Furniture workshops buy melamine-faced board, MDF and plywood in full panels and need every part of a cabinet cut and drilled from them in one setting. They need a CNC nesting router that is loaded by hand. Parts must stay put with no clamps in the cutter's way, and offcuts must be usable too. Tools change without the operator. The machine runs one or two shifts in dusty, unheated rooms.

We sell it through machinery dealers as a middle-priced machine, 120 a year. The buyer compares prices, but pays for speed and for parts that fit.

The site gives 400 V three-phase power, air at 7 bar, a 150 mm extraction hose from overhead and a light guard whose contacts must stop the machine. The control computer and its screen stand in a cabinet of their own.

We have a general machine-building works with machining, fabrication, finishing and assembly. Regular suppliers cover castings, mouldings, extrusions, gears, electrics and motion parts.

| Need | Target or limit |
|---|---|
| Panel | 1,850 x 2,750 mm, up to 32 mm thick and 130 kg |
| Smallest offcut held without masking the table | 1,000 x 750 mm |
| Useful reach | 1,890 x 2,900 x 200 mm |
| Rapid travel; cutting feed | 100 m/min; 30 m/min |
| Spindle | 9 kW, 24,000 rpm, ISO 30 holders |
| Tools changed automatically | at least 10 |
| Accuracy of cut parts | ±0.2 mm |
| Height of the panel's underside | 800 to 1,000 mm |
| Floor swept in use, doors shut | 5.7 x 3.3 m |
| Mass | 3,200 kg |
| Connected load | 22 kW |

---

**What the cutter and the panel ask for**

I start with the forces. At 24,000 rpm, 9 kW is 3.6 N m, which on a 12 mm cutter gives 3.6 / 0.006 = 600 N. At 12,000 rpm the torque doubles, and so does the force, to 1,200 N. I size continuous thrust for the first and short peaks for the second. The panel adds 1,300 N of weight.

Floor length settles the layout. If the table moves, a 2,750 mm panel travelling 2,900 mm sweeps 5.65 m, which leaves 50 mm for covers and bumpers. So the panel lies still and a gantry moves over it.

Clamps are ruled out, so vacuum holds the work through MDF spoilboards 9 mm thick. Four plates of phenolic laminate, 30 mm thick, make the table. Laminate routes like wood and doesn't swell as bare MDF would. Each plate has two zones of 880 x 660 mm with their own valves, so a 1,000 x 750 mm offcut covers one zone. Eight air-driven pins rise at two edges to locate the panel, then sink 1 mm below the table's surface.

**A bed that carries straight rails**

A cast bed would damp well, but it needs a large pattern and a mill over 4 m long, and it eats into the mass limit. I weld the bed from hollow steel instead: two side beams of 200 x 200 x 8 mm, 4,536 long, on six legs. Half the gantry weighs about 4,070 N. Over the 2,070 mm between legs it bends a simply supported beam by FL³/48EI = 0.1 mm, and only in depth.

A weldment this size won't fit our mill. So only the seats for rails, racks and joints are finished: 20 mm steel, welded on and ground to 19.5. The Y rails sit on the bed's flanks, under folded guards that shed the chips.

**Moving a wide bridge at 100 m/min**

A ball screw for the long axis would be about 3.7 m long. With a 27 mm root, its critical speed is near 15.1 x 10⁷ x 27 / 3,700² = 300 rpm. Even with a 32 mm lead it would have to turn at 3,125 rpm. Rack and pinion has no such limit, so X and Y use module 2 helical racks.

Each side of the gantry has its own 1 kW servo, a 5:1 planetary reducer and a 20-tooth pinion of 21.2 mm pitch radius. Rated thrust is 3.2 x 5 x 0.94 / 0.0212 = 710 N a side, and three times that at peak. With the spindle at one end of the bridge, the nearer drive takes about 590 N of the 600. I estimate the moving mass at 830 kg, so 4,260 N of peak thrust gives at most 5.1 m/s², and full speed after 0.27 m at best. The reducer sees 48 N m at peak and is rated for 110.

X has one such drive. Its 710 N covers 600 N of cutting with little left for friction, so heavy cuts at low speed must be short.

The bridge is a 250 x 300 x 8 mm tube, 2,228 mm between column centres. Under 600 N at the cutter it bends about 0.008 mm, and its twist adds about 0.006 mm at the tip. A 150 x 150 x 6 tube would give some 0.1 mm, half the tolerance, before guides and racks add theirs. Each upright joins a ground plate to a 150 x 250 mm column, and its two guide blocks stand 480 mm apart.

Each rack drive sits in a milled aluminium pot. A jack screw sets the mesh. For service the pot backs off 5.5 mm, clear of the 4.5 mm teeth, and lifts out from outside.

**The vertical axis and its tools**

Z is short, so here a ball screw wins: 25 mm with a 10 mm lead. Its servo gives 3.2 x 2π x 0.9 / 0.010 = 1,810 N against about 480 N of slide, spindle and hood. A screw runs back under load, so this servo has a brake. Two angular-contact bearings fix the screw's upper end, and the lower one floats. A dowel and a diamond pin locate each bearing housing on the carriage, which keeps the two in line. The carriage and slide are 6061 aluminium plate, which is light and easy to mill.

The spindle is bought. Twelve places for holders stand in a row behind the work, and the gantry travels 3,690 mm to reach them. The holders' pull studs pass 58 mm under the bridge, but only 8 mm under the carriage plate. For a tool change the dust hood must get out of the way, so two air cylinders raise it 180 mm and its tube slides inside the 150 mm duct. When the tip has just gone through a 15 mm panel, the lowered brush meets the panel's face.

**Guarding, cabinet and cables**

A fixed enclosure would have to surround the whole sweep and would stand in the way of loading. I let a cabin ride on the gantry: a welded frame of 40 x 40 mm tube under 2 mm sheet, with polycarbonate windows and two locked side doors. The cost is more mass to accelerate.

The switchgear rides too, on the cabin's back. With drives on the floor, eight servo leads and two spindle leads would flex in the long energy chain. This way it carries six lines: supply, control, safety, earth, air and the pump's cable. Two more chains serve the carriage and the slide.

At 120 machines a year no press or mould tool pays. Tube is sawn, sheet is laser-cut and folded, and most aluminium parts are milled with plain pockets and holes. Rails, racks, motors, valves and the vacuum pump are bought.

The welded bed comes first, then manifold and pump through its front end, then rails and table. Uprights, bridge, carriage and spindle follow. The cabin is lowered over them and gets its doors and cabinet, and cables and end covers go on last.

**Against the brief**

- Panel: size fits. A 32 mm panel on a new spoilboard clears the chip curtain by 3 mm, which is tight. A full panel leaves about 180 mm of the last two zones uncovered, so its hold there is to be tested. At 130 kg, two people would lift 65 kg each, so hand loading needs a lifting aid, to be settled with the buyer.
- Offcut: zone size fits, but each spoilboard spans two zones and leaks sideways. To be tested.
- Reach: met, with 1,930 x 3,690 x 230 mm between buffers for 1,890 x 2,900 x 200.
- Feed of 30 m/min: met, at 1,125 motor rpm. Rapid needs 3,750 rpm, above the rated 3,000 but under the 5,000 limit, where torque falls off. To be tested.
- Spindle and holders: met by the bought unit, with 9 kW, 24,000 rpm and ISO 30.
- Tools: met, with 12 for at least 10.
- ±0.2 mm: the bridge uses little of it. Guides, mesh and slide are to be tested. Over a panel's length the steel racks grow 0.012 x 2.75 = 0.033 mm per kelvin, so in an unheated room 6 K takes all of it. The control must correct for temperature, which isn't in the model yet.
- Panel height: met, 885 mm within 800 to 1,000.
- Floor: met, 5.12 x 2.98 m of 5.7 x 3.3 over bumper, cabinet and door handles.
- Mass: about 2,700 kg by estimate, to be weighed.
- Connected load: 9 + 7.5 + 4 + 0.24 = 20.7 kW before losses. Motors lose about a tenth, which makes some 23 kW against 22: missed. A smaller pump or a limit on the drives' joint power must mend that before release.
- Site connections: met for supply voltage, air and the 150 mm hose. The light guard's contacts make the drives brake before their power is cut, and from full speed the gantry stops in 1.67² / (2 x 5.1) = 0.27 m at best. Not yet met for the spindle, which can still be turning when its power is cut.
- Dust and shifts: not shown. The X rails and rack lie open in the cabin; covers for them, and the life of guides and racks over two shifts, must be worked out.
- Price: not costed.

Weak spots remain. Y has no brake, so if a safety trip only cut the power, the gantry would coast. The safety relay therefore has prompt contacts that order the drives to brake, and delayed ones that cut their power after 1 s; from full speed the stop takes at least 1.67 / 5.1 = 0.33 s and 0.27 m. The stopping distance must be measured before the light guard is placed. The spindle needs longer. Its shaft, 6.5 kg and 70 mm thick, has about 6.5 x 0.035² / 2 = 0.004 kg m², so at 24,000 rpm it carries 0.004 x 2,513² / 2 = 12,600 J, and braking at 9 kW takes at least 12,600 / 9,000 = 1.4 s. With its power cut after 1 s it may coast on, so its braking time must be measured and the relay's delay made longer than that before release. The model still has 1 s. If the mains fails, the gantry still coasts. At full speed it carries 830 x 1.67² / 2 = 1,160 J, far too much for two 30 mm rubber buffers to take gently, so the control must slow it first. With the power gone it can't, so a safe stop at the ends is missed in that case: hydraulic shock absorbers for that energy, on stronger lugs, must replace the Y buffers before release. Over a stroke of 50 mm each of two would push with at least 580 / 0.05 = 11,600 N, and at the buffers the guide blocks have only 28 mm of rail left in front and 38 mm behind. Stroke, lugs and rails must be worked out together, which may lengthen the bed. That case must be tested too. The model doesn't have this change yet: it has the rubber buffers on their present lugs. X has no brake and the same buffers, so they need their own sum for the carriage. Small parts can also slip: at 10 kPa, a 300 x 300 mm piece is held down by 900 N, and its friction is well below 600 N. Such parts need a light last pass; until tests set its depth, their hold stays open.

design.py (build123d, millimetres) builds the pieces and their assembly, and ends with product, the parts list, where each made piece names the folder of its shop programs. Its other words: bodies: what moves as one, the first standing still; joins: how the copies of a body hold; joints: a tree, each at 0 in the pose drawn; stops: copies that meet at the end of a range; couples: gears, screws, belts and cables; cables: drawn only; order: each copy with the way it comes from, and how far; show: about six seconds of the product at work; carries: the load of its use; yearly: how many are made in a year; spec: the ratings, loads, sizes and flows of such a product; drives: what moves each axis; tools: tool points with their payload; unit: two parts of one bought reducer or screw; tolerances: datums, sizes and fits that matter, by piece. Part 1 of 5:

FILE: design.py
"""IN-100K nesting router: vacuum bed, rack-driven gantry in a riding cabin, tool-changing spindle."""

import math
from collections import defaultdict, namedtuple

from build123d import *


# ---------------------------------------------------------------- sizes
# x runs across the table, y along it from the panel's near edge, z up from the floor.
SIDES = (1, -1)
UP, DOWN, RIGHT, LEFT, BACK, FRONT = (0, 0, 1), (0, 0, -1), (1, 0, 0), (-1, 0, 0), (0, 1, 0), (0, -1, 0)
SHEET_T, BEND_R = 2, 2
PITCH = {3: 0.5, 4: 0.7, 5: 0.8, 6: 1, 8: 1.25, 10: 1.5, 12: 1.75, 20: 2.5}  # ISO 261 coarse
CLEARANCE = {3: 3.2, 4: 4.5, 5: 5.5, 6: 6.6, 8: 9, 10: 11, 12: 13.5}
COUNTERBORE = {5: 10, 6: 11, 8: 15}
NUTS = {  # hole and length of the nuts that give sheet and thin tube a full thread
    "Clinch": {4: (5.4, 2), 5: (6.4, 2)},
    "Rivet": {5: (7, 10), 6: (9, 11), 8: (11, 15), 10: (13, 18)},  # as set
    "Closed rivet": {6: (9, 20)},
}
CAP_HEAD = {4: (7, 3), 5: (8.5, 4), 6: (10, 5), 8: (13, 6), 10: (16, 8), 12: (18, 10)}  # ISO 4762: head, key
BUTTON_HEAD = {3: (5.7, 2), 4: (7.6, 2.5), 5: (9.5, 3), 6: (10.5, 4)}  # ISO 7380: head, key
RIBBED_WASHER = {4: (4.3, 7, 0.5), 5: (5.3, 9, 0.6), 6: (6.4, 10, 0.7)}  # bore, outside, thickness as tightened; under the head
DOWEL_D, DOWEL_L, DOWEL_SUNK, DOWEL_SLIP = 10, 30, 20, 10.02  # ISO 2338: pressed so deep into one piece, it slips into the other
DIAMOND_D, DIAMOND_LAND, DIAMOND_W = 9.95, 1.5, 8  # the relieved head of a pair's second pin takes 0.2 of error in their distance
SHANK_D, SHANK_L, SHANK_TIGHT = 7, 12, 0.02  # that pin's shank, p6 in H7
SOCKET_DEPTH, REAM_STOCK = DOWEL_L - DOWEL_SUNK + 0.5, 0.2  # the blind holes that the pins slip into

# Table
PANEL_W, PANEL_L, PANEL_T = 1850, 2750, 15
SPOIL_L, SPOIL_T = 735, 9
TABLE_W, TABLE_T, TABLE_Z, TABLE_FRONT = 1920, 30, 876, -45
PLATE_L, PLATES = 750, 4
DECK_Z = TABLE_Z - TABLE_T
ROW_Y, RIB_Y = 33, (275, 579)  # screw lines, from a plate's near edge
ROW_X = [235 * k for k in range(-4, 5)]
GRID, CELLS, GROOVE_W, GROOVE_DEPTH = 55, (16, 12), 6, 5
ZONE_X, ZONE_Y = 465, 392  # middle of a vacuum zone and its port
PORT_D, PORT_BORE, PORT_SEAT, PORT_SEAT_DEPTH, PORT_L = 40, 34, 52, 9, 65
PIN_D, PIN_H, PIN_STROKE, PIN_POCKET, PIN_GAP = 25, 10, 25, 12, 13
PIN_BODY, PIN_NOSE, PIN_ROD, PIN_STUD = 28, 20, 12, 8  # its cylinder
SPANNER_HOLE, SPANNER_DEPTH, SPANNER_SPAN = 3.2, 4, 16  # two holes in the pin's top for a face spanner
FRONT_PINS, SIDE_PINS, PLATE_PIN = (-760, -527, 176), (165, 418), 652

# Bed: a weldment of hollow sections, given as width, height, wall
BED_HALF, BED_FRONT, BED_L = 960, -200, 4536
BED_MID, BED_BACK = BED_FRONT + BED_L / 2, BED_FRONT + BED_L
BED_BOX, TIE_BOX, MEMBER_BOX, RIB_BOX, FRAME_BOX = (200, 200, 8), (100, 100, 4), (100, 80, 6), (50, 80, 6), (40, 40, 3)
SIDE_X, SIDE_Z = BED_HALF - BED_BOX[0] / 2, DECK_Z - MEMBER_BOX[1] - BED_BOX[1] / 2
BED_FLOOR, FOOT_Z, FOOT_T = 200, 75, 20
LEG_H, LEG_PITCH = SIDE_Z - BED_BOX[1] / 2 - FOOT_Z - FOOT_T, 2070
TIE_Z, TIE_TOP = BED_FLOOR + TIE_BOX[1] / 2, BED_FLOOR + TIE_BOX[1]
EDGE_BAR = (6, 70, 4400)
MEMBER_L = 2 * (BED_HALF - EDGE_BAR[0])
DECK_ROWS = (2988, 3740, 4280)
END_T, END_Z, END_WINDOW, EAR = 6, (180, 868), (1440, 458), (55, 260)
PUMP_Y, PUMP_FEET, MANIFOLD_FEET = 310, (330, 300), (1400, 2400)
MANIFOLD_Y, MANIFOLD_L, MANIFOLD_FOOT, STUB_D, STUB_L = 1770, 1900, (380, 80, 6), 60, 60
MANIFOLD_Z, VALVE_Y = TIE_TOP + MANIFOLD_FOOT[2] + TIE_BOX[1] / 2, (890, 1097, 1847, 2597)
PAD_T, PAD_STOCK, RAIL_PAD_W, RACK_PAD_W = 19.5, 20, 40, 20  # seats on weldments are ground, being too large for the mill
LUG_REACH, LUG_R, LUG_T, BUFFER_D, BUFFER_L = 60, 28, 12, 40, 30

# Bed covers
COVER_Y, COVER_HALF, COVER_TOP, COVER_LOW, COVER_RETURN = BED_FRONT - END_T - SHEET_T, 971, 874, 686, 108
VENT_X, VENT_Y, VENT_PITCH, VENT_W, VENTS = (32, 932), (-174, -74), 50, 14, 17
LEDGE_OUT, LEDGE_Z, GRILLE_LOW = 24, 648, 292
GRILLE_TOP, GRILLE_ROWS, GRILLE_STEP, GRILLE_SLOT, GRILLE_WEB = 593, 25, 10, 5, 5
GRILLE_HALF, BAND_W, BAND_PITCH, BAND_LEAN = 257, 96, 135, 0.38
PLINTH_W, PLINTH_H = 1900, 110
SKIRT_L, SKIRT_Z, SKIRT_OUT = 1472, (608, 215), 28
GUARD_Z, GUARD_DROP, GUARD_LIP, GUARD_L, DECK_L = 872, 77, 24, 1460, 1378
TROUGH_X, TROUGH_Y, TROUGH_W, TROUGH_H, TROUGH_ARMS = 1105, (1750, 3040, 4330), 130, 50, (1800, 2900, 3180, 3980)

# Size 25 profile rail: 23 wide, M6 at 60; block 48 x 84 x 40 high, M6 x 8 on 35 x 35
RAIL_W, RAIL_H, RAIL_PITCH, BLOCK_W, BLOCK_L, BLOCK_H, BLOCK_HOLES = 23, 22, 60, 48, 84, 40, 35
Y_RAIL_L, X_RAIL_L, Z_RAIL_L, BLOCK_THREAD = 2160, 2340, 540, 8
# Module 2 helical rack, 24 x 24, M6 at 125; the helix makes 150 teeth a metre
MODULE, TEETH, RACK_L, RACK_TEETH, RACK_W, RACK_HOLE, RACK_PITCH = 2, 20, 1000, 150, 24, -14, 125
TOOTH_PITCH = RACK_L / RACK_TEETH
HELIX, PINION_R = math.acos(math.pi * MODULE / TOOTH_PITCH), TEETH * TOOTH_PITCH / (2 * math.pi)
# Reducer: pilot 60, M6 on PCD 70, keyed shaft 20. Servo, 80 frame: pilot 70, PCD 90, shaft 19
RATIO, REDUCER_D, REDUCER_L, REDUCER_PILOT, REDUCER_PCD, OUTPUT_D = 5, 80, 110, 60, 70, 20
SERVO_W, SERVO_L, BRAKE_L, SERVO_PILOT, SERVO_PCD, SERVO_SHAFT = 80, 140, 45, 70, 90, 19
MOUNT_FLANGE, MOUNT_POT, MOUNT_BORE, MOUNT_FLOOR = (170, 96, 12), 92, 84, 10
DRIVE_BOLTS, DRIVE_WINDOW, JACK_EDGE, UNMESH = (136, 64), (98, 106), 68, 5.5
PLATE_T = 20

# Axes, from the parked pose to the buffers. Useful travel is 1890 x 2900 x 200
HEAD_X, SPINDLE_Y, NOSE_Z = 65, 3150, 1215
X_HALF, Y_RANGE, Z_RANGE, HOOD_STROKE = 965, (-3200, 490), (-225, 5), 180
SPINDLE_OFFSET, SPACER_T, CARRIAGE_T = 72, 30, 25
SLIDE_Y = SPINDLE_Y + SPINDLE_OFFSET
Z_RAIL_Y = SLIDE_Y + PLATE_T + SPACER_T + BLOCK_H
X_RAIL_Y = Z_RAIL_Y + CARRIAGE_T + BLOCK_H

# Gantry
Y_RAIL_X, Y_RAIL_Z, Y_RAIL_FRONT, Y_RACK_FRONT, Y_STOP_Z = BED_HALF + PAD_T, 630, -40, 100, 690
Y_BLOCKS, Y_PINION, Y_SENSOR = (3230, 3710), (3480, 696), 3740
BEAM_BOX, BEAM_L, BEAM_END_T, COLUMN_BOX, COLUMN_H = (250, 300, 8), 2440, 10, (150, 250, 8), 360
BEAM_Y, BEAM_Z = X_RAIL_Y + PAD_T + BEAM_BOX[0] / 2, 1350
BEAM_TOP, BEAM_LOW, BEAM_BACK = BEAM_Z + BEAM_BOX[1] / 2, BEAM_Z - BEAM_BOX[1] / 2, BEAM_Y + BEAM_BOX[0] / 2
UPRIGHT_X, UPRIGHT_Y, UPRIGHT_Z = Y_RAIL_X + BLOCK_H, (3160, 3780), (590, BEAM_LOW - 2 * PAD_T)
UPRIGHT_OUT = UPRIGHT_X + PAD_T
COLUMN_X, CAP, CAP_BOLTS = UPRIGHT_OUT + COLUMN_BOX[0] / 2, (190, 330), (80, 290)
OUTRIGGER_BOX, OUTRIGGER_L, OUTRIGGER_Y, OUTRIGGER_Z = (60, 40, 4), 396, (3290, 3650), 620
SILL_ARM_BOX, SILL_ARM_L, SILL_ARM_X, SLEEVE_D = (40, 40, 4), 250, 860, 13
X_RAIL_GAP, X_BLOCK_GAP, X_PINION, X_RACK_START, X_SENSOR = 220, 270, (195, 3466), -800, (-20, 3590)
TRAY_X, TRAY_Z, TRAY_W, CABLE_TRAY_L, CABLE_TRAY_Z = (-1330, -100), 1330, 112, 1100, 1252

# Carriage and slide
CARRIAGE_W, CARRIAGE_Z, SLIDE_W, SLIDE_Z = 360, (1150, 1770), 330, (1270, 1692)
SHELF_Z, SHELF_X, SHELF_BACK, GUSSET, GUSSET_X = BEAM_TOP + PAD_T + BLOCK_H, (-240, 290), 3735, (78, 120, 15), 120
Z_RAIL_GAP, Z_RAIL_Z, Z_BLOCKS, SPACER_L = 170, 1430, (1440, 1650), 294
SCREW_Y, SCREW_D, SCREW_LEAD, JOURNAL_D, SCREW_Z = Z_RAIL_Y - 35, 25, 10, 17, (1285, 1660)
BEARING_D, BEARING_W = 40, 12  # 6203 and 7203
NIP, FLOAT = 0.2, 0.4  # the fixed pair stands proud of its seat; the single one floats each way
SEAT_DEPTH = 2 * BEARING_W - NIP
HOUSING, HOUSING_BORE, HOUSING_DOWELS, CAP_D, CAP_T, CAP_PCD = (88, 65, 44), 33, 44, 60, 6, 50
NUT_D, NUT_L, NUT_FLANGE, NUT_PCD, NUT_Z, NUT_HOUSING = 40, 85, (62, 12), 51, 1542, (80, 61, 48)  # DIN 69051 nut 25 x 10
RING_H, MOTOR_PLATE, Z_SENSOR = 20, (240, 122), (105, -45)
SPINDLE_W, SPINDLE_L, SPINDLE_FOOT, SPINDLE_BOLTS, SPINDLE_DOWELS = 142, 505, (190, 14), (95, 165, 330), 250
DUCT_D, DUCT_Y, DUCT_Z, HOOD_TUBE_D, HOOD_TUBE_L, HOOD_T = 150, 2985, (1550, 2150), 140, 600, 6
LIFT_X, LIFT_Z, HOOD_Z, BRUSH_H = 130, 1400, 1385, 85
HOOD_EDGE = [(-165, 70), (-165, -150), (-90, -255), (90, -255), (165, -150), (165, 70)]
LINK, CHAIN_H, Z_CHAIN_W, WIDE_CHAIN_W, BRACKET_T, Z_CHAIN_X = 50, 36, 64, 100, 5, -200
Z_CHAIN_Y = [SLIDE_Y - BRACKET_T - CHAIN_H / 2 + y for y in (0, 200)]

# Tool rack for ISO 30 holders
TOOLS, TOOL_PITCH, TOOL_Y, TOOL_Z, TOOL_L, CUTTER_D = 12, 130, 3620, 1070, 115, 12
TOOL_BAR, TOOL_BAR_Y, TOOL_POST_BOX, TOOL_FOOT = (60, 15, 1600), 3695, (50, 50, 4), (300, 110, 8)

# Cabin
CABIN_HALF, CABIN_FRONT, CABIN_BACK, CABIN_Z, CORNER = 1440, 2780, 3800, (560, 1850), 110
TUBE = FRAME_BOX[0]
OPENING_HALF, OPENING_Z = 1063, 987
WINDOW_W, WINDOW_H, WINDOW_R, WINDOW_X, WINDOW_Z, PANE_LAP, PANE_T = 957, 372, 50, 558, 1359, 29, 6
SIGN_X, SIGN_Z, SIGN_HOLES = 560, 1696, (760, 92)
LIGHT_L, LIGHT_W, LIGHT_Z = 1025, 20, 1172
LIGHT_FLOAT = 1.5  # each way along the bar, in its slotted feet and in its cut-out
BUMPER_BOX, BUMPER_LOW, WEDGE_W, WEDGE_H = (120, 100, 3), 510, 157, 155
CURTAIN_Z = 920  # a 32 mm panel passes under it
SIDE_FRONT, SIDE_RAIL_Z, FRONT_SILL_Z, BRACE = 2892, 672, 1120, 228
REAR_POST_X, HANGER_X, REAR_SILL_Z, INTERLOCK_X, INTERLOCK_Z = 1105, 930, 1220, 1390, 1748
DOOR_Y, DOOR_Z, DOOR_DEPTH, HINGE_Z, HINGE_T = (2935, 3757), (695, 1807), 22, (880, 1610), 8
CABINET_HALF, CABINET_Z, CABINET_DEPTH, CABINET_LIP = 948, (1200, 1795), 280, 28
GEAR_PLATE_Z, GEAR_PLATE_OFF, DEVICE_Z, ENTRY_Z = (1330, 1760), 20, 1400, 1280
FAN_W, FAN_T, FAN_D, FAN_PITCH, FAN_OFF = 255, 24, 204, 234, 155
BOARD, BOARD_HOLES, BOARD_X, BOARD_Z, STANDOFF_L = (160, 100, 1.6), (150, 90), -620, 1480, 12
HEADERS = {  # the board's keyed sockets: x, y, poles
    "left Y home": (60, -36, 3), "right Y home": (42, -36, 3), "X home": (24, -36, 3), "Z home": (6, -36, 3),
    "valves": (-12, -36, 3), "oil pump": (-29, -36, 2), "left light": (-44, -36, 2), "right light": (-59, -36, 2),
    "supply": (-58, 36, 2), "controller": (0, 36, 12), "drive bus": (52, 36, 2),
}
DEVICES = {  # width, height, depth, and x of each copy
    "Servo drive": (70, 170, 175, (-820, 150, 270, 800)),
    "Safety relay": (45, 100, 115, (-470,)),
    "Power supply": (63, 125, 114, (-385,)),
    "Phase monitor": (36, 90, 80, (-300,)),
    "Contactor": (55, 90, 100, (-225, -155)),
    "Main breaker": (75, 130, 85, (-55,)),
    "Motor breaker": (45, 90, 80, (85,)),
    "Branch breaker": (54, 90, 70, (-745, 22)),
    "Inverter": (160, 290, 190, (450,)),
    "Braking resistor": (60, 265, 70, (640,)),
}


# ---------------------------------------------------------------- features that many pieces share
Screws = namedtuple("Screws", "head d length spots locked", defaults=[False])  # a spot lies on the work under the head, its z pointing out; locked: by a washer
Nuts = namedtuple("Nuts", "kind d spots")  # a spot lies on the face that the nut goes in from
ABOVE, BELOW = (Align.CENTER, Align.CENTER, Align.MIN), (Align.CENTER, Align.CENTER, Align.MAX)
CUT = Mode.SUBTRACT


def frame(x, y, z, out=UP, along=None):
    return Location(Plane((x, y, z), x_dir=along, z_dir=out))


def across(x, y, z, side):
    """A frame on a face that looks to the right (1) or to the left (-1)."""
    return frame(x, y, z, (side, 0, 0), BACK)


def lengthwise(x, y, z, side=1):
    """A frame whose x runs along the bed, and whose -y points outward on that side."""
    return frame(x, y, z, UP, (0, side, 0))


def standing(x, y, z):
    return frame(x, y, z, LEFT, UP)


def facing_front(x, y, z):
    return frame(x, y, z, FRONT, RIGHT)


def facing_back(x, y, z):
    return frame(x, y, z, BACK, LEFT)


def corners(w, h):
    return [(sx * w / 2, sy * h / 2) for sx in SIDES for sy in SIDES]


def bolt_square(pcd):
    return corners(pcd / math.sqrt(2), pcd / math.sqrt(2))


def spaced(count, pitch):
    return [(k - (count - 1) / 2) * pitch for k in range(count)]


def spots(places, points, z, below=False):
    """Spots at points (x, y) and height z of each place; below: the head looks along -z."""
    return [at * Pos(x, y, z) * Rot(180 * below, 0, 0) for at in places for x, y in points]


def within(at, places):
    return [at.inverse() * place for place in places]


def clinched(screws, under, part=slice(None)):
    """Press nuts on the far face of a sheet that lies so far under these screws' heads."""
    return Nuts("Clinch", screws.d, [spot * Pos(0, 0, -under - SHEET_T) * Rot(180, 0, 0) for spot in screws.spots[part]])


def riveted(screws, under, kind="Rivet"):
    """Rivet nuts in a wall that lies so far under these screws' heads."""
    return Nuts(kind, screws.d, [spot * Pos(0, 0, -under) for spot in screws.spots])


def slab(x, y, z, mode=Mode.ADD):
    with Locations((sum(x) / 2, sum(y) / 2, sum(z) / 2)):
        Box(abs(x[1] - x[0]), abs(y[1] - y[0]), abs(z[1] - z[0]), mode=mode)


def rod(d, z0, z1, points=((0, 0),), mode=Mode.ADD, on=Plane.XY):
    with Locations(*[on.location * Pos(x, y, z0) for x, y in points]):
        Cylinder(d / 2, z1 - z0, align=ABOVE, mode=mode)


def bore(d, z0, z1, points=((0, 0),), on=Plane.XY):
    rod(d, z0, z1, points, CUT, on)


def hole(at, places, d, depth):
    with Locations(*within(at, places)):
        Cylinder(d / 2, depth, align=BELOW, mode=CUT)


def clear(at, *sets):
    """Clearance holes for these screws, in the piece that stands at the place given."""
    for screws in sets:
        hole(at, screws.spots, CLEARANCE[screws.d], screws.length)


def sink(at, *sets):
    """Counterbored clearance holes."""
    clear(at, *sets)
    for screws in sets:
        hole(at, [spot * Rot(180, 0, 0) for spot in screws.spots], COUNTERBORE[screws.d], 2 * screws.d)


def tap(at, *sets):
    """Threads through a wall or plate."""
    for screws in sets:
        hole(at, screws.spots, screws.d, screws.length + 20)


def tap_blind(at, *sets):
    """Threads two pitches past the screw's tip, drilled three pitches deeper."""
    for screws in sets:
        pitch = PITCH[screws.d]
        hole(at, screws.spots, screws.d, screws.length + 2 * pitch)
        hole(at, screws.spots, round(screws.d - pitch + 0.01, 1), screws.length + 5 * pitch)


def nut_holes(at, *sets):
    for nuts in sets:
        hole(at, nuts.spots, NUTS[nuts.kind][nuts.d][0], 10)


def seat(d, z, depth, way=-1):
    """A bore from the face at z, with a 0.5 lead-in; way is the direction in which it runs."""
    with Locations(frame(0, 0, z, (0, 0, way))):
        Cylinder(d / 2, depth, align=ABOVE, mode=CUT)
        Cone(d / 2 + 0.5, d / 2, 0.5, align=ABOVE, mode=CUT)


def hollow(box, length):
    """A rectangular hollow section along x, about its middle."""
    w, h, wall = box
    with BuildSketch(Plane.YZ) as section:
        RectangleRounded(w, h, 2 * wall)
        RectangleRounded(w - 2 * wall, h - 2 * wall, wall, mode=CUT)
    extrude(section.sketch, length / 2, both=True)


def flat(w, h, t, r=2):
    """A plate with round corners, on z = 0."""
    with BuildSketch() as outline:
        RectangleRounded(w, h, r)
    extrude(outline.sketch, t)


def profile(points, z0, z1, r=0, mode=Mode.ADD):
    with BuildSketch(Plane.XY.offset(z0)) as outline:
        Polygon(*points, align=None)
        if r:
            fillet(outline.vertices(), r)
    extrude(outline.sketch, z1 - z0, dir=UP, mode=mode)


def slots(lines, width, z0, z1, on=Plane.XY):
    """Round-ended slots, each from one centre to the other."""
    alike = defaultdict(list)
    for a, b in lines:
        run = Vector(b) - Vector(a)
        alike[round(run.length, 3), round(math.degrees(math.atan2(run.Y, run.X)), 3)].append(Vector(a) + run / 2)
    faces = []
    for (length, angle), middles in alike.items():
        with BuildSketch(on.offset(z0)) as pattern:
            with Locations(*middles):
                SlotCenterToCenter(length, width, rotation=angle)
        faces += pattern.sketch.faces()
    extrude(faces, z1 - z0, dir=on.z_dir, mode=CUT, clean=False)


def folded(on, line, z0, z1, t=SHEET_T, r=BEND_R):
    """Folded sheet: one of its faces follows the line, and the metal lies to the left of it."""
    line = [Vector(p) for p in line]
    ways = [(b - a).normalized() for a, b in zip(line, line[1:])]
    lefts = [Vector(-w.Y, w.X) for w in (ways[0], *ways, ways[-1])]
    other = [p + (a + b) * t / (1 + a.dot(b)) for p, a, b in zip(line, lefts, lefts[1:])]
    with BuildSketch() as section:
        Polygon(*line, *other[::-1], align=None)
        for k in range(1, len(line) - 1):
            turns_left = ways[k - 1].cross(ways[k]).Z > 0
            for corner, radius in ((line[k], r + t * turns_left), (other[k], r + t * (not turns_left))):
                fillet(section.vertices().sort_by_distance(corner)[0], radius)
    extrude(on.offset(z0) * section.sketch, z1 - z0, dir=on.z_dir)


def turned(points, mode=Mode.ADD):
    """A body of revolution about z, from (diameter, z) points."""
    with BuildSketch(Plane.XZ) as section:
        Polygon(*[(d / 2, z) for d, z in points], align=None)
    revolve(section.sketch, Axis.Z, mode=mode)


def hexagon(across_flats, z0, z1, mode=Mode.ADD):
    with BuildSketch(Plane.XY.offset(z0)) as outline:
        RegularPolygon(across_flats / 2, 6, major_radius=False)
    extrude(outline.sketch, z1 - z0, mode=mode)


def plain_tube(box, length):
    with BuildPart() as tube:
        hollow(box, length)
    return tube.part


def plain_plate(w, h, t, r=2):
    with BuildPart() as plate:
        flat(w, h, t, r)
    return plate.part


# ---------------------------------------------------------------- places and screw patterns: bed
LEG_Y = [BED_MID + y for y in spaced(3, LEG_PITCH)]
PLATE_Y = [TABLE_FRONT + k * PLATE_L for k in range(PLATES)]
SIDE_BEAM_AT = [lengthwise(s * SIDE_X, BED_MID, SIDE_Z, s) for s in SIDES]
LEG_AT = [standing(s * SIDE_X, y, FOOT_Z + FOOT_T + LEG_H / 2) for y in LEG_Y for s in SIDES]
FOOT_AT = [Pos(s * SIDE_X, y, FOOT_Z) for y in LEG_Y for s in SIDES]
MEMBER_AT = [Pos(0, y, DECK_Z - MEMBER_BOX[1] / 2) for y in (*[y + ROW_Y for y in PLATE_Y], *DECK_ROWS)]
RIB_AT = [Pos(0, y + rib, DECK_Z - RIB_BOX[1] / 2) for y in PLATE_Y for rib in RIB_Y]
BEARER_AT = [Pos(0, y, TIE_Z) for y in (*[PUMP_Y + y for y in spaced(2, PUMP_FEET[1])], *MANIFOLD_FEET)]
EDGE_BAR_AT = [lengthwise(s * (BED_HALF - EDGE_BAR[0] / 2), BED_BACK - EDGE_BAR[2] / 2, DECK_Z - EDGE_BAR[1] / 2) for s in SIDES]
END_AT, END_H = [facing_front(0, BED_FRONT, END_Z[0]), facing_back(0, BED_BACK, END_Z[0])], END_Z[1] - END_Z[0]
TABLE_AT = [Pos(0, y, TABLE_Z) for y in PLATE_Y]
ZONE_AT = [at * Pos(s * ZONE_X, ZONE_Y, 0) for at in TABLE_AT for s in SIDES]
PIN_X = -PANEL_W / 2 - PIN_GAP
PIN_AT = [
    *[Pos(x, -PIN_GAP, TABLE_Z) for x in FRONT_PINS],
    *[Pos(PIN_X, y, TABLE_Z) for y in (*SIDE_PINS, *[y + PLATE_PIN for y in PLATE_Y[1:]])],
]
PIN_PORT_Z, GROMMET_D = DECK_Z - 54, 18
GROMMET_AT = [facing_back(x, TABLE_FRONT + ROW_Y + MEMBER_BOX[0] / 2, PIN_PORT_Z) for x in FRONT_PINS]
TABLE_SCREWS = Screws("Cap", 6, 30, spots(TABLE_AT, [*[(x, ROW_Y) for x in ROW_X], *[(x, y) for x in ROW_X[::4] for y in RIB_Y]], -7))

PUMP_AT, MANIFOLD_AT = Pos(0, PUMP_Y, TIE_TOP), lengthwise(0, MANIFOLD_Y, MANIFOLD_Z)
MANIFOLD_FOOT_AT = [Pos(0, y, TIE_TOP) for y in MANIFOLD_FEET]
VALVE_AT = [across(s * TIE_BOX[0] / 2, y, MANIFOLD_Z, s) for y in VALVE_Y for s in SIDES]
PUMP_SCREWS = Screws("Cap", 10, 25, spots([PUMP_AT], corners(*PUMP_FEET), 6))
MANIFOLD_SCREWS = Screws("Cap", 10, 25, spots(MANIFOLD_FOOT_AT, [(x, 0) for x in spaced(2, PUMP_FEET[0])], MANIFOLD_FOOT[2]))
JUNCTION_AT, JUNCTION_HOLES = lengthwise(0, 2200, MANIFOLD_Z + TIE_BOX[1] / 2), [(-82, 0), (82, 0)]
JUNCTION_SCREWS = Screws("Cap", 6, 20, spots([JUNCTION_AT], JUNCTION_HOLES, 5))
VALVE_SCREWS = Screws("Cap", 6, 25, spots(VALVE_AT, [(-42, 0), (42, 0)], 10))
PUMP_NUTS, MANIFOLD_NUTS = riveted(PUMP_SCREWS, 6), riveted(MANIFOLD_SCREWS, MANIFOLD_FOOT[2])
VALVE_NUTS, JUNCTION_NUTS = riveted(VALVE_SCREWS, 10, "Closed rivet"), riveted(JUNCTION_SCREWS, 5, "Closed rivet")  # vacuum-tight

COVER_AT, GRILLE_AT = Pos(0, COVER_Y, COVER_TOP), Pos(0, COVER_Y - LEDGE_OUT, GRILLE_LOW)
PLINTH_AT, REAR_COVER_AT = [at * Pos(0, 0, END_T) for at in END_AT]
COVER_HOLES = [(s * x, z - END_Z[0]) for s in SIDES for x, z in ((235, 856), (733, 856), (948, 824), (948, 702))]
PLINTH_HOLES = [(s * x, 35) for s in SIDES for x in (475, 875)]
END_SCREWS = Screws("Button", 6, 8, spots([PLINTH_AT, REAR_COVER_AT], COVER_HOLES + PLINTH_HOLES, SHEET_T), locked=True)
EAR_AT = [across(s * (BED_HALF - END_T), BED_FRONT + EAR[0] / 2, 430, s) for s in SIDES]
GRILLE_SCREWS = Screws("Button", 6, 8, spots(EAR_AT, [(5, -90), (5, 90)], END_T + SHEET_T), locked=True)
SKIRT_AT = [lengthwise(s * BED_HALF, BED_MID + y, SKIRT_Z[0], s) for s in SIDES for y in spaced(3, SKIRT_L + 4)]
SKIRT_SCREWS = Screws("Button", 6, 12, [at * frame(x, -SHEET_T, -12, FRONT) for at in SKIRT_AT for x in spaced(4, 440)], locked=True)
GUARD_AT = [lengthwise(s * BED_HALF, TABLE_FRONT + (k + 0.5) * (GUARD_L + 1), GUARD_Z, s) for s in SIDES for k in range(3)]
GUARD_SCREWS = Screws("Button", 6, 8, [at * frame(x, -SHEET_T, -60, FRONT) for at in GUARD_AT for x in spaced(4, 400)], locked=True)
DECK_Y = TABLE_FRONT + PLATES * PLATE_L + 2 + DECK_L / 2
DECK_AT = Pos(0, DECK_Y, DECK_Z)
DECK_SCREWS = Screws("Button", 6, 8, [Pos(x, y, DECK_Z + SHEET_T) for y, step in zip(DECK_ROWS, (2, 4, 2)) for x in ROW_X[::step]], locked=True)
SETTER_AT = Pos(800, 3100, DECK_Z + SHEET_T)
SETTER_SCREWS = Screws("Button", 4, 10, spots([SETTER_AT], [(-30, 0), (30, 0)], 6))
SETTER_NUTS = clinched(SETTER_SCREWS, 6)

TOOL_AT = [Pos(x, TOOL_Y, TOOL_Z) for x in spaced(TOOLS, TOOL_PITCH)]
FORK_Z, TOOL_POST_X = (-17, -5), (ROW_X[6] + ROW_X[7]) / 2
TOOL_BAR_AT = Pos(0, TOOL_BAR_Y, TOOL_Z + FORK_Z[0])
TOOL_FOOT_AT = [Pos(s * TOOL_POST_X, TOOL_BAR_Y + 20, DECK_Z + SHEET_T) for s in SIDES]
TOOL_POST_Z = (DECK_Z + SHEET_T + TOOL_FOOT[2], TOOL_Z + FORK_Z[0] - TOOL_BAR[1])
TOOL_FOOT_SCREWS = Screws("Cap", 6, 16, [Pos(s * x, DECK_ROWS[1], TOOL_POST_Z[0]) for s in SIDES for x in ROW_X[6:8]])
FORK_HOLES = [(x, TOOL_BAR_Y - TOOL_Y) for x in (-20, 20)]
FORK_SCREWS = Screws("Button", 6, 25, spots(TOOL_AT, FORK_HOLES, FORK_Z[1]))

TROUGH_AT, TROUGH_FLOOR = [lengthwise(TROUGH_X, y, BED_FLOOR) for y in TROUGH_Y[:2]], BED_FLOOR + SHEET_T
TROUGH_ARM_L = TROUGH_X + TROUGH_W / 2 - SIDE_X + TIE_BOX[0] / 2
TROUGH_ARM_AT = [Pos(TROUGH_X + (TROUGH_W - TROUGH_ARM_L) / 2, y, BED_FLOOR - TUBE / 2) for y in TROUGH_ARMS]
BULKHEAD_AT = Pos(TROUGH_X, TROUGH_Y[0] + 10, TROUGH_FLOOR)
TROUGH_NUTS = Nuts("Rivet", 6, [Pos(TROUGH_X + x, y, BED_FLOOR) for y in TROUGH_ARMS for x in (-45, 45)])
TROUGH_SCREWS = Screws("Button", 6, 16, [at * Pos(0, 0, SHEET_T * (2 if k < 2 else 1)) for k, at in enumerate(TROUGH_NUTS.spots)])  # two also hold the bulkhead
INLET_AT = [BULKHEAD_AT * facing_front(0, 0, z) for z in (85, 150, 215)]  # power, control, air
INLET_D = (44, 26, 22)
INLET_SCREWS = Screws("Button", 4, 10, spots(INLET_AT, [(-34, 0), (34, 0)], 5))
INLET_NUTS = clinched(INLET_SCREWS, 5)

# ---------------------------------------------------------------- guides and rack drives
Y_RAIL_MID, Y_RACK_MID, X_RACK_MID = Y_RAIL_FRONT + Y_RAIL_L, Y_RACK_FRONT + 2 * RACK_L, X_RACK_START + RACK_L
Y_RAIL_PAD_AT = [across(s * Y_RAIL_X, Y_RAIL_MID, Y_RAIL_Z, s) for s in SIDES]
Y_RAIL_AT = [at * Pos(x, 0, 0) for at in Y_RAIL_PAD_AT for x in spaced(2, Y_RAIL_L)]
X_RAIL_AT = [facing_front(0, X_RAIL_Y, BEAM_Z + z) for z in spaced(2, X_RAIL_GAP)]
Z_RAIL_AT = [frame(HEAD_X + x, Z_RAIL_Y, Z_RAIL_Z, FRONT, UP) for x in spaced(2, Z_RAIL_GAP)]
Y_BLOCK_AT = [across(s * Y_RAIL_X, y, Y_RAIL_Z, s) for s in SIDES for y in Y_BLOCKS]
X_BLOCK_AT = [at * Pos(HEAD_X + x, 0, 0) for at in X_RAIL_AT for x in spaced(2, X_BLOCK_GAP)]
Z_BLOCK_AT = [at * Pos(z - Z_RAIL_Z, 0, 0) for at in Z_RAIL_AT for z in Z_BLOCKS]
RAIL_SEAT, RACK_SEAT = RAIL_H - 9, RACK_W - 7


def rail_holes(length):
    return [(x, 0) for x in spaced(length // RAIL_PITCH, RAIL_PITCH)]


Y_RAIL_SCREWS = Screws("Cap", 6, 25, spots(Y_RAIL_AT, rail_holes(Y_RAIL_L), RAIL_SEAT))
X_RAIL_SCREWS = Screws("Cap", 6, 25, spots(X_RAIL_AT, rail_holes(X_RAIL_L), RAIL_SEAT))
Z_RAIL_SCREWS = Screws("Cap", 6, 25, spots(Z_RAIL_AT, rail_holes(Z_RAIL_L), RAIL_SEAT))
BLOCK_PATTERN, THICK_WASHER_T = corners(BLOCK_HOLES, BLOCK_HOLES), 3
Y_BLOCK_SCREWS = Screws("Cap", 6, 30, spots(Y_BLOCK_AT, BLOCK_PATTERN, BLOCK_H + PAD_T + THICK_WASHER_T))
X_BLOCK_SCREWS = Screws("Cap", 6, 25, spots(X_BLOCK_AT, BLOCK_PATTERN, BLOCK_H + CARRIAGE_T - 7))
Z_BLOCK_SCREWS = Screws("Cap", 6, 50, spots(Z_BLOCK_AT, BLOCK_PATTERN, BLOCK_H + SPACER_T + PLATE_T - 7))

# A drive's frame: on the reducer's face, z toward the motor, y away from the rack. Right Y, left Y, X.
DRIVE_AT = [
    *[frame(s * (UPRIGHT_OUT - PLATE_T), *Y_PINION, (s, 0, 0), (0, -s, 0)) for s in SIDES],
    frame(HEAD_X + X_PINION[0], X_PINION[1], SHELF_Z, UP, RIGHT),
]
ALONG_TEETH = Pos((PAD_T - PLATE_T) * math.tan(HELIX), 0, PLATE_T - PAD_T)  # an upright is thinner than the shelf
Y_RACK_LINE = [at * ALONG_TEETH * Pos(s * (Y_PINION[0] - Y_RACK_MID), -PINION_R, -BLOCK_H) for at, s in zip(DRIVE_AT, SIDES)]
X_RACK_LINE = DRIVE_AT[2] * Pos(X_RACK_MID - HEAD_X - X_PINION[0], -PINION_R, -BLOCK_H)
Y_RACK_AT = [at * Pos(-s * x, 0, 0) for at, s in zip(Y_RACK_LINE, SIDES) for x in spaced(4, RACK_L)]
X_RACK_AT = [X_RACK_LINE * Pos(x, 0, 0) for x in spaced(2, RACK_L)]
Y_RACK_PAD_AT, X_RACK_PAD_AT = [at * Pos(0, RACK_HOLE, 0) for at in Y_RACK_LINE], X_RACK_LINE * Pos(0, RACK_HOLE, 0)
RACK_HOLES = [(x, RACK_HOLE) for x in spaced(RACK_L // RACK_PITCH, RACK_PITCH)]
Y_RACK_SCREWS = Screws("Cap", 6, 30, spots(Y_RACK_AT, RACK_HOLES, RACK_SEAT))
X_RACK_SCREWS = Screws("Cap", 6, 30, spots(X_RACK_AT, RACK_HOLES, RACK_SEAT))
PINION_Z, PINION_W, END_WASHER_T = -40.5, 25, 3


def reducer_screws(at):
    return Screws("Button", 6, 20, spots([at], bolt_square(REDUCER_PCD), -MOUNT_FLOOR, below=True))


def servo_screws(at):
    return Screws("Cap", 6, 20, spots([at], bolt_square(SERVO_PCD), 10))


def drive_screws(at):
    return Screws("Cap", 8, 25, spots([at], corners(*DRIVE_BOLTS), PLATE_T + MOUNT_FLANGE[2] + 1.6))


def jack_spot(at, y):
    return at * frame(0, y, PLATE_T / 2, BACK)


# ---------------------------------------------------------------- gantry
UPRIGHT_AT = [frame(s * (UPRIGHT_X + PAD_T / 2) - PAD_T / 2, *Y_PINION, RIGHT, BACK) for s in SIDES]
COLUMN_AT = [frame(s * COLUMN_X, BEAM_Y, UPRIGHT_Z[1] - COLUMN_H / 2, (0, s, 0), UP) for s in SIDES]
CAP_AT = [Pos(s * COLUMN_X, BEAM_Y, UPRIGHT_Z[1]) for s in SIDES]
BEAM_AT = Pos(0, BEAM_Y, BEAM_Z)
BEAM_SCREWS = Screws("Cap", 12, 35, spots(CAP_AT, corners(*CAP_BOLTS), 0, below=True))
CAP_DOWELS = [(0, y) for y in spaced(2, CAP_BOLTS[1])]
OUTRIGGER_AT = [frame(s * (UPRIGHT_OUT + OUTRIGGER_L / 2), y, OUTRIGGER_Z, UP, (s, 0, 0)) for s in SIDES for y in OUTRIGGER_Y]
SILL_ARM_AT = [lengthwise(s * SILL_ARM_X, CABIN_BACK - SILL_ARM_L / 2, REAR_SILL_Z - TUBE) for s in SIDES]
Y_LUG_AT = [
    frame(s * BED_HALF, y, Y_STOP_Z, way, (s, 0, 0)) for s in SIDES
    for y, way in ((UPRIGHT_Y[0] + Y_RANGE[0] - BUFFER_L, FRONT), (UPRIGHT_Y[1] + Y_RANGE[1] + BUFFER_L, BACK))]
X_LUG_AT = [frame(s * (X_HALF + CARRIAGE_W / 2 + BUFFER_L), X_RAIL_Y + PAD_T, BEAM_Z, (s, 0, 0), FRONT) for s in SIDES]
SENSOR_D, SENSOR_GAP, DOG = 12, 4, (40, 20)
Y_DOG_AT = [across(s * BED_HALF, Y_SENSOR + Y_RANGE[1] - 20, Y_STOP_Z, s) for s in SIDES]
X_DOG_AT = Pos(X_SENSOR[0] - X_HALF + 20, X_SENSOR[1], BEAM_TOP)
Y_SENSOR_AT = [across(s * (BED_HALF + PAD_STOCK + SENSOR_GAP), Y_SENSOR, Y_STOP_Z, s) for s in SIDES]
X_SENSOR_AT = Pos(HEAD_X + X_SENSOR[0], X_SENSOR[1], BEAM_TOP + PAD_STOCK + SENSOR_GAP)
Z_SENSOR_AT = Pos(HEAD_X + Z_SENSOR[0], SCREW_Y + Z_SENSOR[1], SLIDE_Z[1] + Z_RANGE[1] + SENSOR_GAP)
OIL_AT = [frame(s * (COLUMN_X + COLUMN_BOX[0] / 2), BEAM_Y, 1090, (s, 0, 0), (0, s, 0)) for s in SIDES]  # distributor, pump
OIL_HOLES = [(-60, 0), (60, 0)]
OIL_SCREWS = Screws("Cap", 6, 12, spots(OIL_AT, OIL_HOLES, 4), locked=True)
TRAY_AT = Pos(sum(TRAY_X) / 2, BEAM_BACK, TRAY_Z)
TRAY_SCREWS = Screws("Button", 6, 12, [frame(x, BEAM_BACK + SHEET_T, TRAY_Z + 72, BACK) for x in range(-1150, -200, 220)], locked=True)
CABLE_TRAY_AT = [Pos(s * (CABLE_TRAY_L + 2) / 2, BEAM_BACK, CABLE_TRAY_Z) for s in SIDES]
CABLE_TRAY_SCREWS = Screws("Button", 6, 12, [at * frame(x, SHEET_T, -20, BACK) for at in CABLE_TRAY_AT for x in spaced(3, 450)], locked=True)
DRAG_AT = Pos(UPRIGHT_OUT, 3365, 505)
DRAG_SCREWS = Screws("Button", 6, 16, [DRAG_AT * frame(BRACKET_T, y, 107, RIGHT) for y in (-15, 15)])

# ---------------------------------------------------------------- carriage, slide and hood
CARRIAGE_BACK = Z_RAIL_Y + CARRIAGE_T
CARRIAGE_AT = facing_front(HEAD_X, CARRIAGE_BACK, sum(CARRIAGE_Z) / 2)
SHELF_AT, SHELF_TOP = Pos(HEAD_X, CARRIAGE_BACK, SHELF_Z), SHELF_Z + PLATE_T
GUSSET_AT = [frame(HEAD_X + s * GUSSET_X - GUSSET[2] / 2, CARRIAGE_BACK, SHELF_TOP, RIGHT, BACK) for s in SIDES]
MOTOR_PLATE_AT = Pos(HEAD_X, SCREW_Y, CARRIAGE_Z[1])
Z_SERVO_AT = MOTOR_PLATE_AT * Pos(0, 0, PLATE_T) * Rot(0, 0, 180)
SHELF_SCREWS = Screws("Cap", 8, 30, [frame(HEAD_X + x, Z_RAIL_Y + 9, SHELF_Z + PLATE_T / 2, FRONT) for x in (-155, -50, 50, 155)])
GUSSET_SCREWS = Screws("Cap", 6, 30, [frame(HEAD_X + s * GUSSET_X, Z_RAIL_Y + 7, SHELF_TOP + z, FRONT) for s in SIDES for z in (40, 90)])
GUSSET_FOOT_SCREWS = Screws("Cap", 6, 35, spots([SHELF_AT], [(s * GUSSET_X, y) for s in SIDES for y in (35, 62)], 0, below=True))
MOTOR_PLATE_SCREWS = Screws("Cap", 8, 25, [Pos(HEAD_X + x, Z_RAIL_Y + CARRIAGE_T / 2, CARRIAGE_Z[1] + PLATE_T - 9) for x in (-100, -60, 60, 100)])
# A housing's frame: on its open face, z out of the bore. Fixed bearings above, floating one below.
HOUSING_AT = [
    frame(HEAD_X, SCREW_Y, SCREW_Z[1] + 2 * BEARING_W, UP, RIGHT),
    frame(HEAD_X, SCREW_Y, SCREW_Z[0] - HOUSING[2], DOWN, LEFT),
]
HOUSING_BACK = Z_RAIL_Y - SCREW_Y
HOUSING_SCREWS = Screws("Cap", 8, 70, [at * frame(x, HOUSING_BACK - HOUSING[1] + 9, z, FRONT) for at in HOUSING_AT for x in (-33, 33) for z in (-11, -33)])
SOCKET_AT = [facing_back(x, HOUSING_BACK, -HOUSING[2] / 2) for x in spaced(2, HOUSING_DOWELS)]  # in a housing's frame
HOUSING_DOWEL_AT, HOUSING_DIAMOND_AT = [
    [facing_front(HEAD_X + x, Z_RAIL_Y, (at * SOCKET_AT[0]).position.Z) for at in HOUSING_AT] for x in spaced(2, HOUSING_DOWELS)]
BEARING_CAP_AT = [HOUSING_AT[0] * Pos(0, 0, NIP), HOUSING_AT[1]]
BEARING_CAP_SCREWS = Screws("Cap", 4, 12, spots(BEARING_CAP_AT, bolt_square(CAP_PCD), CAP_T))
NUT_AT = Pos(HEAD_X, SCREW_Y, NUT_Z)
NUT_HOLES = [*bolt_square(NUT_PCD), (-NUT_PCD / 2, 0), (NUT_PCD / 2, 0)]
NUT_SCREWS = Screws("Cap", 6, 25, spots([NUT_AT], bolt_square(NUT_PCD), -NUT_FLANGE[1], below=True))
SLIDE_AT = facing_front(HEAD_X, SLIDE_Y + PLATE_T, sum(SLIDE_Z) / 2)
SPACER_AT = [at * Pos(sum(Z_BLOCKS) / 2 - Z_RAIL_Z, 0, BLOCK_H) for at in Z_RAIL_AT]
NUT_HOUSING_SCREWS = Screws("Cap", 8, 25, [frame(HEAD_X + x, SLIDE_Y + 9, NUT_Z + z, FRONT) for x in (-30, 30) for z in (12, 36)])
SPINDLE_AT, SPINDLE_EAR = Pos(HEAD_X, SPINDLE_Y, NOSE_Z), 84
SPINDLE_SCREWS = Screws("Cap", 8, 30, [frame(HEAD_X + s * SPINDLE_EAR, SLIDE_Y - SPINDLE_FOOT[1], NOSE_Z + z, FRONT) for s in SIDES for z in SPINDLE_BOLTS])
SPINDLE_DOWEL_AT, SPINDLE_DIAMOND_AT = [facing_front(HEAD_X + s * SPINDLE_EAR, SLIDE_Y, NOSE_Z + SPINDLE_DOWELS) for s in SIDES]
LIFT_AT = [Pos(HEAD_X + s * LIFT_X, SLIDE_Y, LIFT_Z) for s in SIDES]
LIFT_SCREWS = Screws("Cap", 5, 20, [at * frame(x, -8, z, FRONT) for at in LIFT_AT for x in (-25, 25) for z in (90, 190)])
HOOD_AT, LIFT_HOLES = Pos(HEAD_X, SPINDLE_Y, HOOD_Z - HOOD_T), [(0, -24), (0, -44)]
HOOD_SCREWS = Screws("Button", 5, 14, spots(LIFT_AT, LIFT_HOLES, HOOD_Z - HOOD_T - LIFT_Z, below=True))
BRUSH_HOLES = [(s * x, y) for s in SIDES for x, y in ((157, -20), (157, -135), (70, -247))]
BRUSH_SCREWS = Screws("Button", 4, 12, spots([HOOD_AT], BRUSH_HOLES, HOOD_T))
DUCT_ARM_AT = Pos(HEAD_X, DUCT_Y, CARRIAGE_Z[1] + PLATE_T)
DUCT_SCREWS = Screws("Cap", 6, 20, spots([MOTOR_PLATE_AT], [(s * 70, y) for s in SIDES for y in (-45, 5)], PLATE_T + HOOD_T))
VALVE_ISLAND_AT = SHELF_AT * Pos(20, 135, PLATE_T)
ISLAND_HOLES = [(-52, 0), (52, 0)]
ISLAND_SCREWS = Screws("Cap", 5, 20, spots([VALVE_ISLAND_AT], ISLAND_HOLES, 8))

# Energy chains. A run's frame: on its mounting face at the end link, x toward the bend.
X_CHAIN_Y = BEAM_BACK + TRAY_W / 2 + 2
Y_CHAIN_AT = [lengthwise(TROUGH_X, 2050, TROUGH_FLOOR), DRAG_AT * lengthwise(TROUGH_X - UPRIGHT_OUT, -LINK / 2, BRACKET_T)]
X_CHAIN_AT = [frame(-120, X_CHAIN_Y, TRAY_Z + SHEET_T, UP, LEFT), frame(HEAD_X - 180, X_CHAIN_Y, SHELF_TOP, UP, LEFT)]
Z_CHAIN_AT = [
    frame(HEAD_X + Z_CHAIN_X, Z_CHAIN_Y[1] - CHAIN_H / 2, 1680, BACK, UP),
    frame(HEAD_X + Z_CHAIN_X, Z_CHAIN_Y[0] + CHAIN_H / 2, 1700, FRONT, UP),
]
CHAIN_HOLES = [(LINK / 2, -15), (LINK / 2, 15)]
Y_CHAIN_SCREWS, X_CHAIN_SCREWS, Z_CHAIN_SCREWS = [Screws("Button", 5, 10, spots(at, CHAIN_HOLES, 3)) for at in (Y_CHAIN_AT, X_CHAIN_AT, Z_CHAIN_AT)]
Y_CHAIN_NUTS, X_CHAIN_NUTS = clinched(Y_CHAIN_SCREWS, 3, slice(2)), clinched(X_CHAIN_SCREWS, 3, slice(2))
CHAIN_POST_AT = Pos(HEAD_X + Z_CHAIN_X, Z_CHAIN_Y[1] - CHAIN_H / 2, SHELF_TOP)
CHAIN_POST_SCREWS = Screws("Cap", 6, 16, spots([CHAIN_POST_AT], [(-18, -30), (18, -30)], BRACKET_T))
CHAIN_ARM_AT = facing_front(HEAD_X + Z_CHAIN_X, SLIDE_Y, 1700)
CHAIN_ARM_SCREWS = Screws("Cap", 6, 16, spots([CHAIN_ARM_AT], [(50, -28), (75, -28)], BRACKET_T))

# ---------------------------------------------------------------- cabin
CABIN_H, CABIN_MID = CABIN_Z[1] - CABIN_Z[0], sum(CABIN_Z) / 2
SKIN_Y, RAIL_Z = CABIN_FRONT + SHEET_T, CABIN_Z[1] - TUBE / 2
FRONT_Y, REAR_Y, FRAME_X, FRONT_HALF = SKIN_Y + TUBE / 2, CABIN_BACK - TUBE / 2, CABIN_HALF - SHEET_T - TUBE / 2, CABIN_HALF - CORNER - 5
POST_L, POST_Z = CABIN_H - TUBE, CABIN_MID - TUBE / 2
HANGER_Z = (REAR_SILL_Z + TUBE / 2, CABIN_Z[1] - TUBE)
SIDE_MID = (SIDE_FRONT + CABIN_BACK) / 2
FRONT_AT = Pos(0, CABIN_FRONT, CABIN_Z[0])
HINGE_POST_AT = [standing(s * FRAME_X, SIDE_FRONT + TUBE / 2, POST_Z) for s in SIDES]
SIDE_RAIL_AT = [lengthwise(s * FRAME_X, SIDE_MID, SIDE_RAIL_Z) for s in SIDES]
REAR_RAIL_AT, REAR_SILL_AT = Pos(0, REAR_Y, RAIL_Z), Pos(0, REAR_Y, REAR_SILL_Z)
HANGER_AT = [standing(s * HANGER_X, REAR_Y, sum(HANGER_Z) / 2) for s in SIDES]
BRACE_AT = [frame(s * (FRAME_X - TUBE / 2 - BRACE / 2), SKIN_Y + TUBE + BRACE / 2, RAIL_Z, UP, (1, s, 0)) for s in SIDES]
CORNER_AT = [frame(s * CABIN_HALF, CABIN_BACK + SHEET_T, CABIN_MID, (0, 0, s), (s, 0, 0)) for s in SIDES]
CABIN_SCREWS = Screws("Cap", 8, 50, [frame(s * FRAME_X, y, OUTRIGGER_Z - OUTRIGGER_BOX[1] / 2, DOWN) for s in SIDES for y in OUTRIGGER_Y])
CABIN_FOOT, CABIN_FOOT_AT = (36, 60, 12), [Pos(s * FRAME_X, y, OUTRIGGER_Z + OUTRIGGER_BOX[1] / 2) for s in SIDES for y in OUTRIGGER_Y]
SILL_SCREWS = Screws("Cap", 8, 55, [Pos(s * SILL_ARM_X, REAR_Y, REAR_SILL_Z + TUBE / 2) for s in SIDES])
SILL_NUTS = riveted(SILL_SCREWS, TUBE)
FILLER_W, FILLER_H = REAR_POST_X - HANGER_X - TUBE - 4, CABIN_Z[1] - REAR_SILL_Z + TUBE / 2
FILLER_AT = [facing_back(s * (REAR_POST_X + HANGER_X) / 2, CABIN_BACK, CABIN_Z[1] - FILLER_H / 2) for s in SIDES]
FILLER_SCREWS = Screws("Button", 5, 12, spots(FILLER_AT, corners(70, FILLER_H - TUBE), SHEET_T))
FILLER_NUTS = riveted(FILLER_SCREWS, SHEET_T)

PANE_AT = [facing_back(s * WINDOW_X, SKIN_Y, WINDOW_Z) for s in SIDES]
STUD_D, STUD_X, STUD_Z = 5, spaced(4, 310), spaced(2, WINDOW_H + PANE_LAP)
PANE_STUDS = [(x, z) for x in STUD_X for z in STUD_Z]
LIGHT_AT = [frame(s * (CABIN_HALF - CORNER / 2), CABIN_FRONT + CORNER / 2, LIGHT_Z, (-s, 1, 0), UP) * Pos(0, 0, SHEET_T) for s in SIDES]
LIGHT_STUDS = [(x, 0) for x in spaced(2, LIGHT_L + 30)]
STUD_AT = spots(PANE_AT, PANE_STUDS, -SHEET_T) + spots(LIGHT_AT, LIGHT_STUDS, -SHEET_T)
SIGN_AT = [facing_back(s * SIGN_X, SKIN_Y, SIGN_Z) for s in SIDES]
SIGN_SCREWS = Screws("Button", 4, 8, spots(SIGN_AT, corners(*SIGN_HOLES), -SHEET_T, below=True), locked=True)
SIGN_NUTS = clinched(SIGN_SCREWS, SHEET_T)

BUMPER_Y, BUMPER_Z, BUMPER_TOP = CABIN_FRONT - BUMPER_BOX[0] / 2, OPENING_Z + BUMPER_BOX[1] / 2, OPENING_Z + BUMPER_BOX[1]

BUMPER_LEG_X, BUMPER_LEG_L = OPENING_HALF + BUMPER_BOX[1] / 2, BUMPER_TOP - BUMPER_LOW - 2 * SHEET_T
BUMPER_BAR_AT = [Pos(s * (OPENING_HALF + 1) / 2, BUMPER_Y, BUMPER_Z) for s in SIDES]
BUMPER_LEG_AT = [standing(s * BUMPER_LEG_X, BUMPER_Y, (BUMPER_TOP + BUMPER_LOW) / 2) for s in SIDES]
WEDGE_DEPTH = BUMPER_BOX[0] - 6
WEDGE_AT = [
    frame(s * (OPENING_HALF + BUMPER_BOX[1]), CABIN_FRONT - WEDGE_DEPTH, BUMPER_LOW + WEDGE_H / 2, (0, 0, s), (s * WEDGE_W, WEDGE_DEPTH, 0)) for s in SIDES]
CURTAIN_AT, CURTAIN_HOLES = facing_back(0, SKIN_Y, BUMPER_Z), [(-s * (OPENING_HALF + 1) / 2 + x, 0) for s in SIDES for x in spaced(4, 266)]
BUMPER_BAR_SCREWS = Screws("Button", 5, 16, spots([CURTAIN_AT], CURTAIN_HOLES, 3))
BUMPER_LEG_SCREWS = Screws("Button", 5, 12, [frame(s * BUMPER_LEG_X, SKIN_Y, z, BACK) for s in SIDES for z in (620, 820, 1020)])
BUMPER_BAR_NUTS, BUMPER_LEG_NUTS = riveted(BUMPER_BAR_SCREWS, 3 + SHEET_T), riveted(BUMPER_LEG_SCREWS, SHEET_T)

DOOR_W, DOOR_H = DOOR_Y[1] - DOOR_Y[0], DOOR_Z[1] - DOOR_Z[0]
DOOR_AT = [Pos(s * CABIN_HALF, sum(DOOR_Y) / 2, sum(DOOR_Z) / 2) for s in SIDES]
HINGE_AT = [frame(s * (CABIN_HALF + HINGE_T), DOOR_Y[0] - 1.5, z, (0, 0, -s), BACK) for s in SIDES for z in HINGE_Z]
HINGE_HOLES, HINGE_SEAT = (22, 18), -5
HINGE_POST_SCREWS, HINGE_DOOR_SCREWS = [
    Screws("Cap", 5, length, [at * frame(leaf * HINGE_HOLES[0], HINGE_SEAT, z * HINGE_HOLES[1], BACK) for at in HINGE_AT for z in SIDES])
    for leaf, length in ((-1, 12), (1, 8))]
HINGE_POST_NUTS = riveted(HINGE_POST_SCREWS, HINGE_T + HINGE_SEAT)
DOOR_NUTS = clinched(HINGE_DOOR_SCREWS, HINGE_T + HINGE_SEAT)
HANDLE_AT, HANDLE_HOLES = [frame(s * CABIN_HALF, DOOR_Y[1] - 70, 1225, (s, 0, 0), UP) for s in SIDES], [(-75, 0), (75, 0)]
HANDLE_SCREWS = Screws("Button", 6, 12, spots(HANDLE_AT, HANDLE_HOLES, -SHEET_T, below=True), locked=True)
INTERLOCK_L, KEY_HOLES, INTERLOCK_HOLES = 122, [(-20, 0), (-40, 0)], [(-100, 0), (-45, 0)]
INTERLOCK_AT = [frame(s * INTERLOCK_X, CABIN_BACK - TUBE, INTERLOCK_Z, FRONT, (s, 0, 0)) for s in SIDES]
SWITCH_ARM_L = FRAME_X - TUBE / 2 - INTERLOCK_X + INTERLOCK_L
SWITCH_ARM_AT = [at * Pos(SWITCH_ARM_L / 2 - INTERLOCK_L, 0, -TUBE / 2) for at in INTERLOCK_AT]
INTERLOCK_SCREWS = Screws("Cap", 5, 45, spots(INTERLOCK_AT, INTERLOCK_HOLES, 32))
INTERLOCK_NUTS = riveted(INTERLOCK_SCREWS, 32)
KEY_AT = [frame(s * (CABIN_HALF - SHEET_T), CABIN_BACK - TUBE - 17, INTERLOCK_Z, (-s, 0, 0), BACK) for s in SIDES]
KEY_SCREWS = Screws("Button", 4, 6, spots(KEY_AT, KEY_HOLES, -SHEET_T, below=True))
STOP_AT, STOP_HOLES = [facing_back(s * 1260, CABIN_BACK + SHEET_T, CABIN_MID) for s in SIDES], [(0, -24), (0, 24)]
STOP_SCREWS = Screws("Button", 4, 10, spots(STOP_AT, STOP_HOLES, -SHEET_T, below=True))

# ---------------------------------------------------------------- electrical cabinet
CABINET_H, CABINET_MID = CABINET_Z[1] - CABINET_Z[0], sum(CABINET_Z) / 2
CABINET_AT = Pos(0, CABIN_BACK, CABINET_MID)
CABINET_END_AT = [across(s * CABINET_HALF, CABIN_BACK + CABINET_DEPTH / 2, CABINET_MID, s) for s in SIDES]
GEAR_PLATE_AT, GEAR_Y = Pos(0, CABIN_BACK + SHEET_T, sum(GEAR_PLATE_Z) / 2), CABIN_BACK + SHEET_T + GEAR_PLATE_OFF
CABINET_SCREWS = Screws("Button", 6, 16, [GEAR_PLATE_AT * frame(s * HANGER_X, SHEET_T, z, BACK) for s in SIDES for z in spaced(3, 185)])
CABINET_NUTS = riveted(CABINET_SCREWS, 2 * SHEET_T)
LID_AT = [Pos(s * (CABINET_HALF + 2) / 2, CABIN_BACK + CABINET_DEPTH + SHEET_T, CABINET_MID) for s in SIDES]
LID_SCREWS = Screws("Button", 5, 8, [at * frame(x, 0, z, BACK) for at in LID_AT for x in spaced(3, 400) for z in spaced(2, CABINET_H - 32)], locked=True)
LID_NUTS, ENTRY, ENTRY_AT = clinched(LID_SCREWS, SHEET_T), (480, 50), [facing_back(x, CABIN_BACK + SHEET_T, ENTRY_Z) for x in (-640, 60, 620)]
FAN_AT = [at * Pos(0, FAN_OFF, SHEET_T) for at in CABINET_END_AT]  # air leaves high on the right, and comes in low on the left
FAN_SCREWS = Screws("Button", 4, 30, spots(FAN_AT, corners(FAN_PITCH, FAN_PITCH), FAN_T))
FAN_NUTS = clinched(FAN_SCREWS, FAN_T)
DEVICE_AT = {name: [facing_back(x, GEAR_Y, DEVICE_Z + h / 2) for x in places] for name, (w, h, d, places) in DEVICES.items()}


def device_holes(name):
    return [(0, s * (DEVICES[name][1] / 2 + 8)) for s in SIDES]


DEVICE_SCREWS = Screws("Button", 4, 8, [spot for name, places in DEVICE_AT.items() for spot in spots(places, device_holes(name), 3)])
DEVICE_NUTS = clinched(DEVICE_SCREWS, 3)
BOARD_AT, STANDOFF_D = facing_back(BOARD_X, GEAR_Y - SHEET_T + STANDOFF_L, BOARD_Z), 4.2
EARTH_TAB, EARTH_LUG_L, LUG_RING_T, LOCK_T = (30, 30, 8), 22, 1.5, 0.6  # protective earth of bed, beam, gear plate, carriage and cabinet
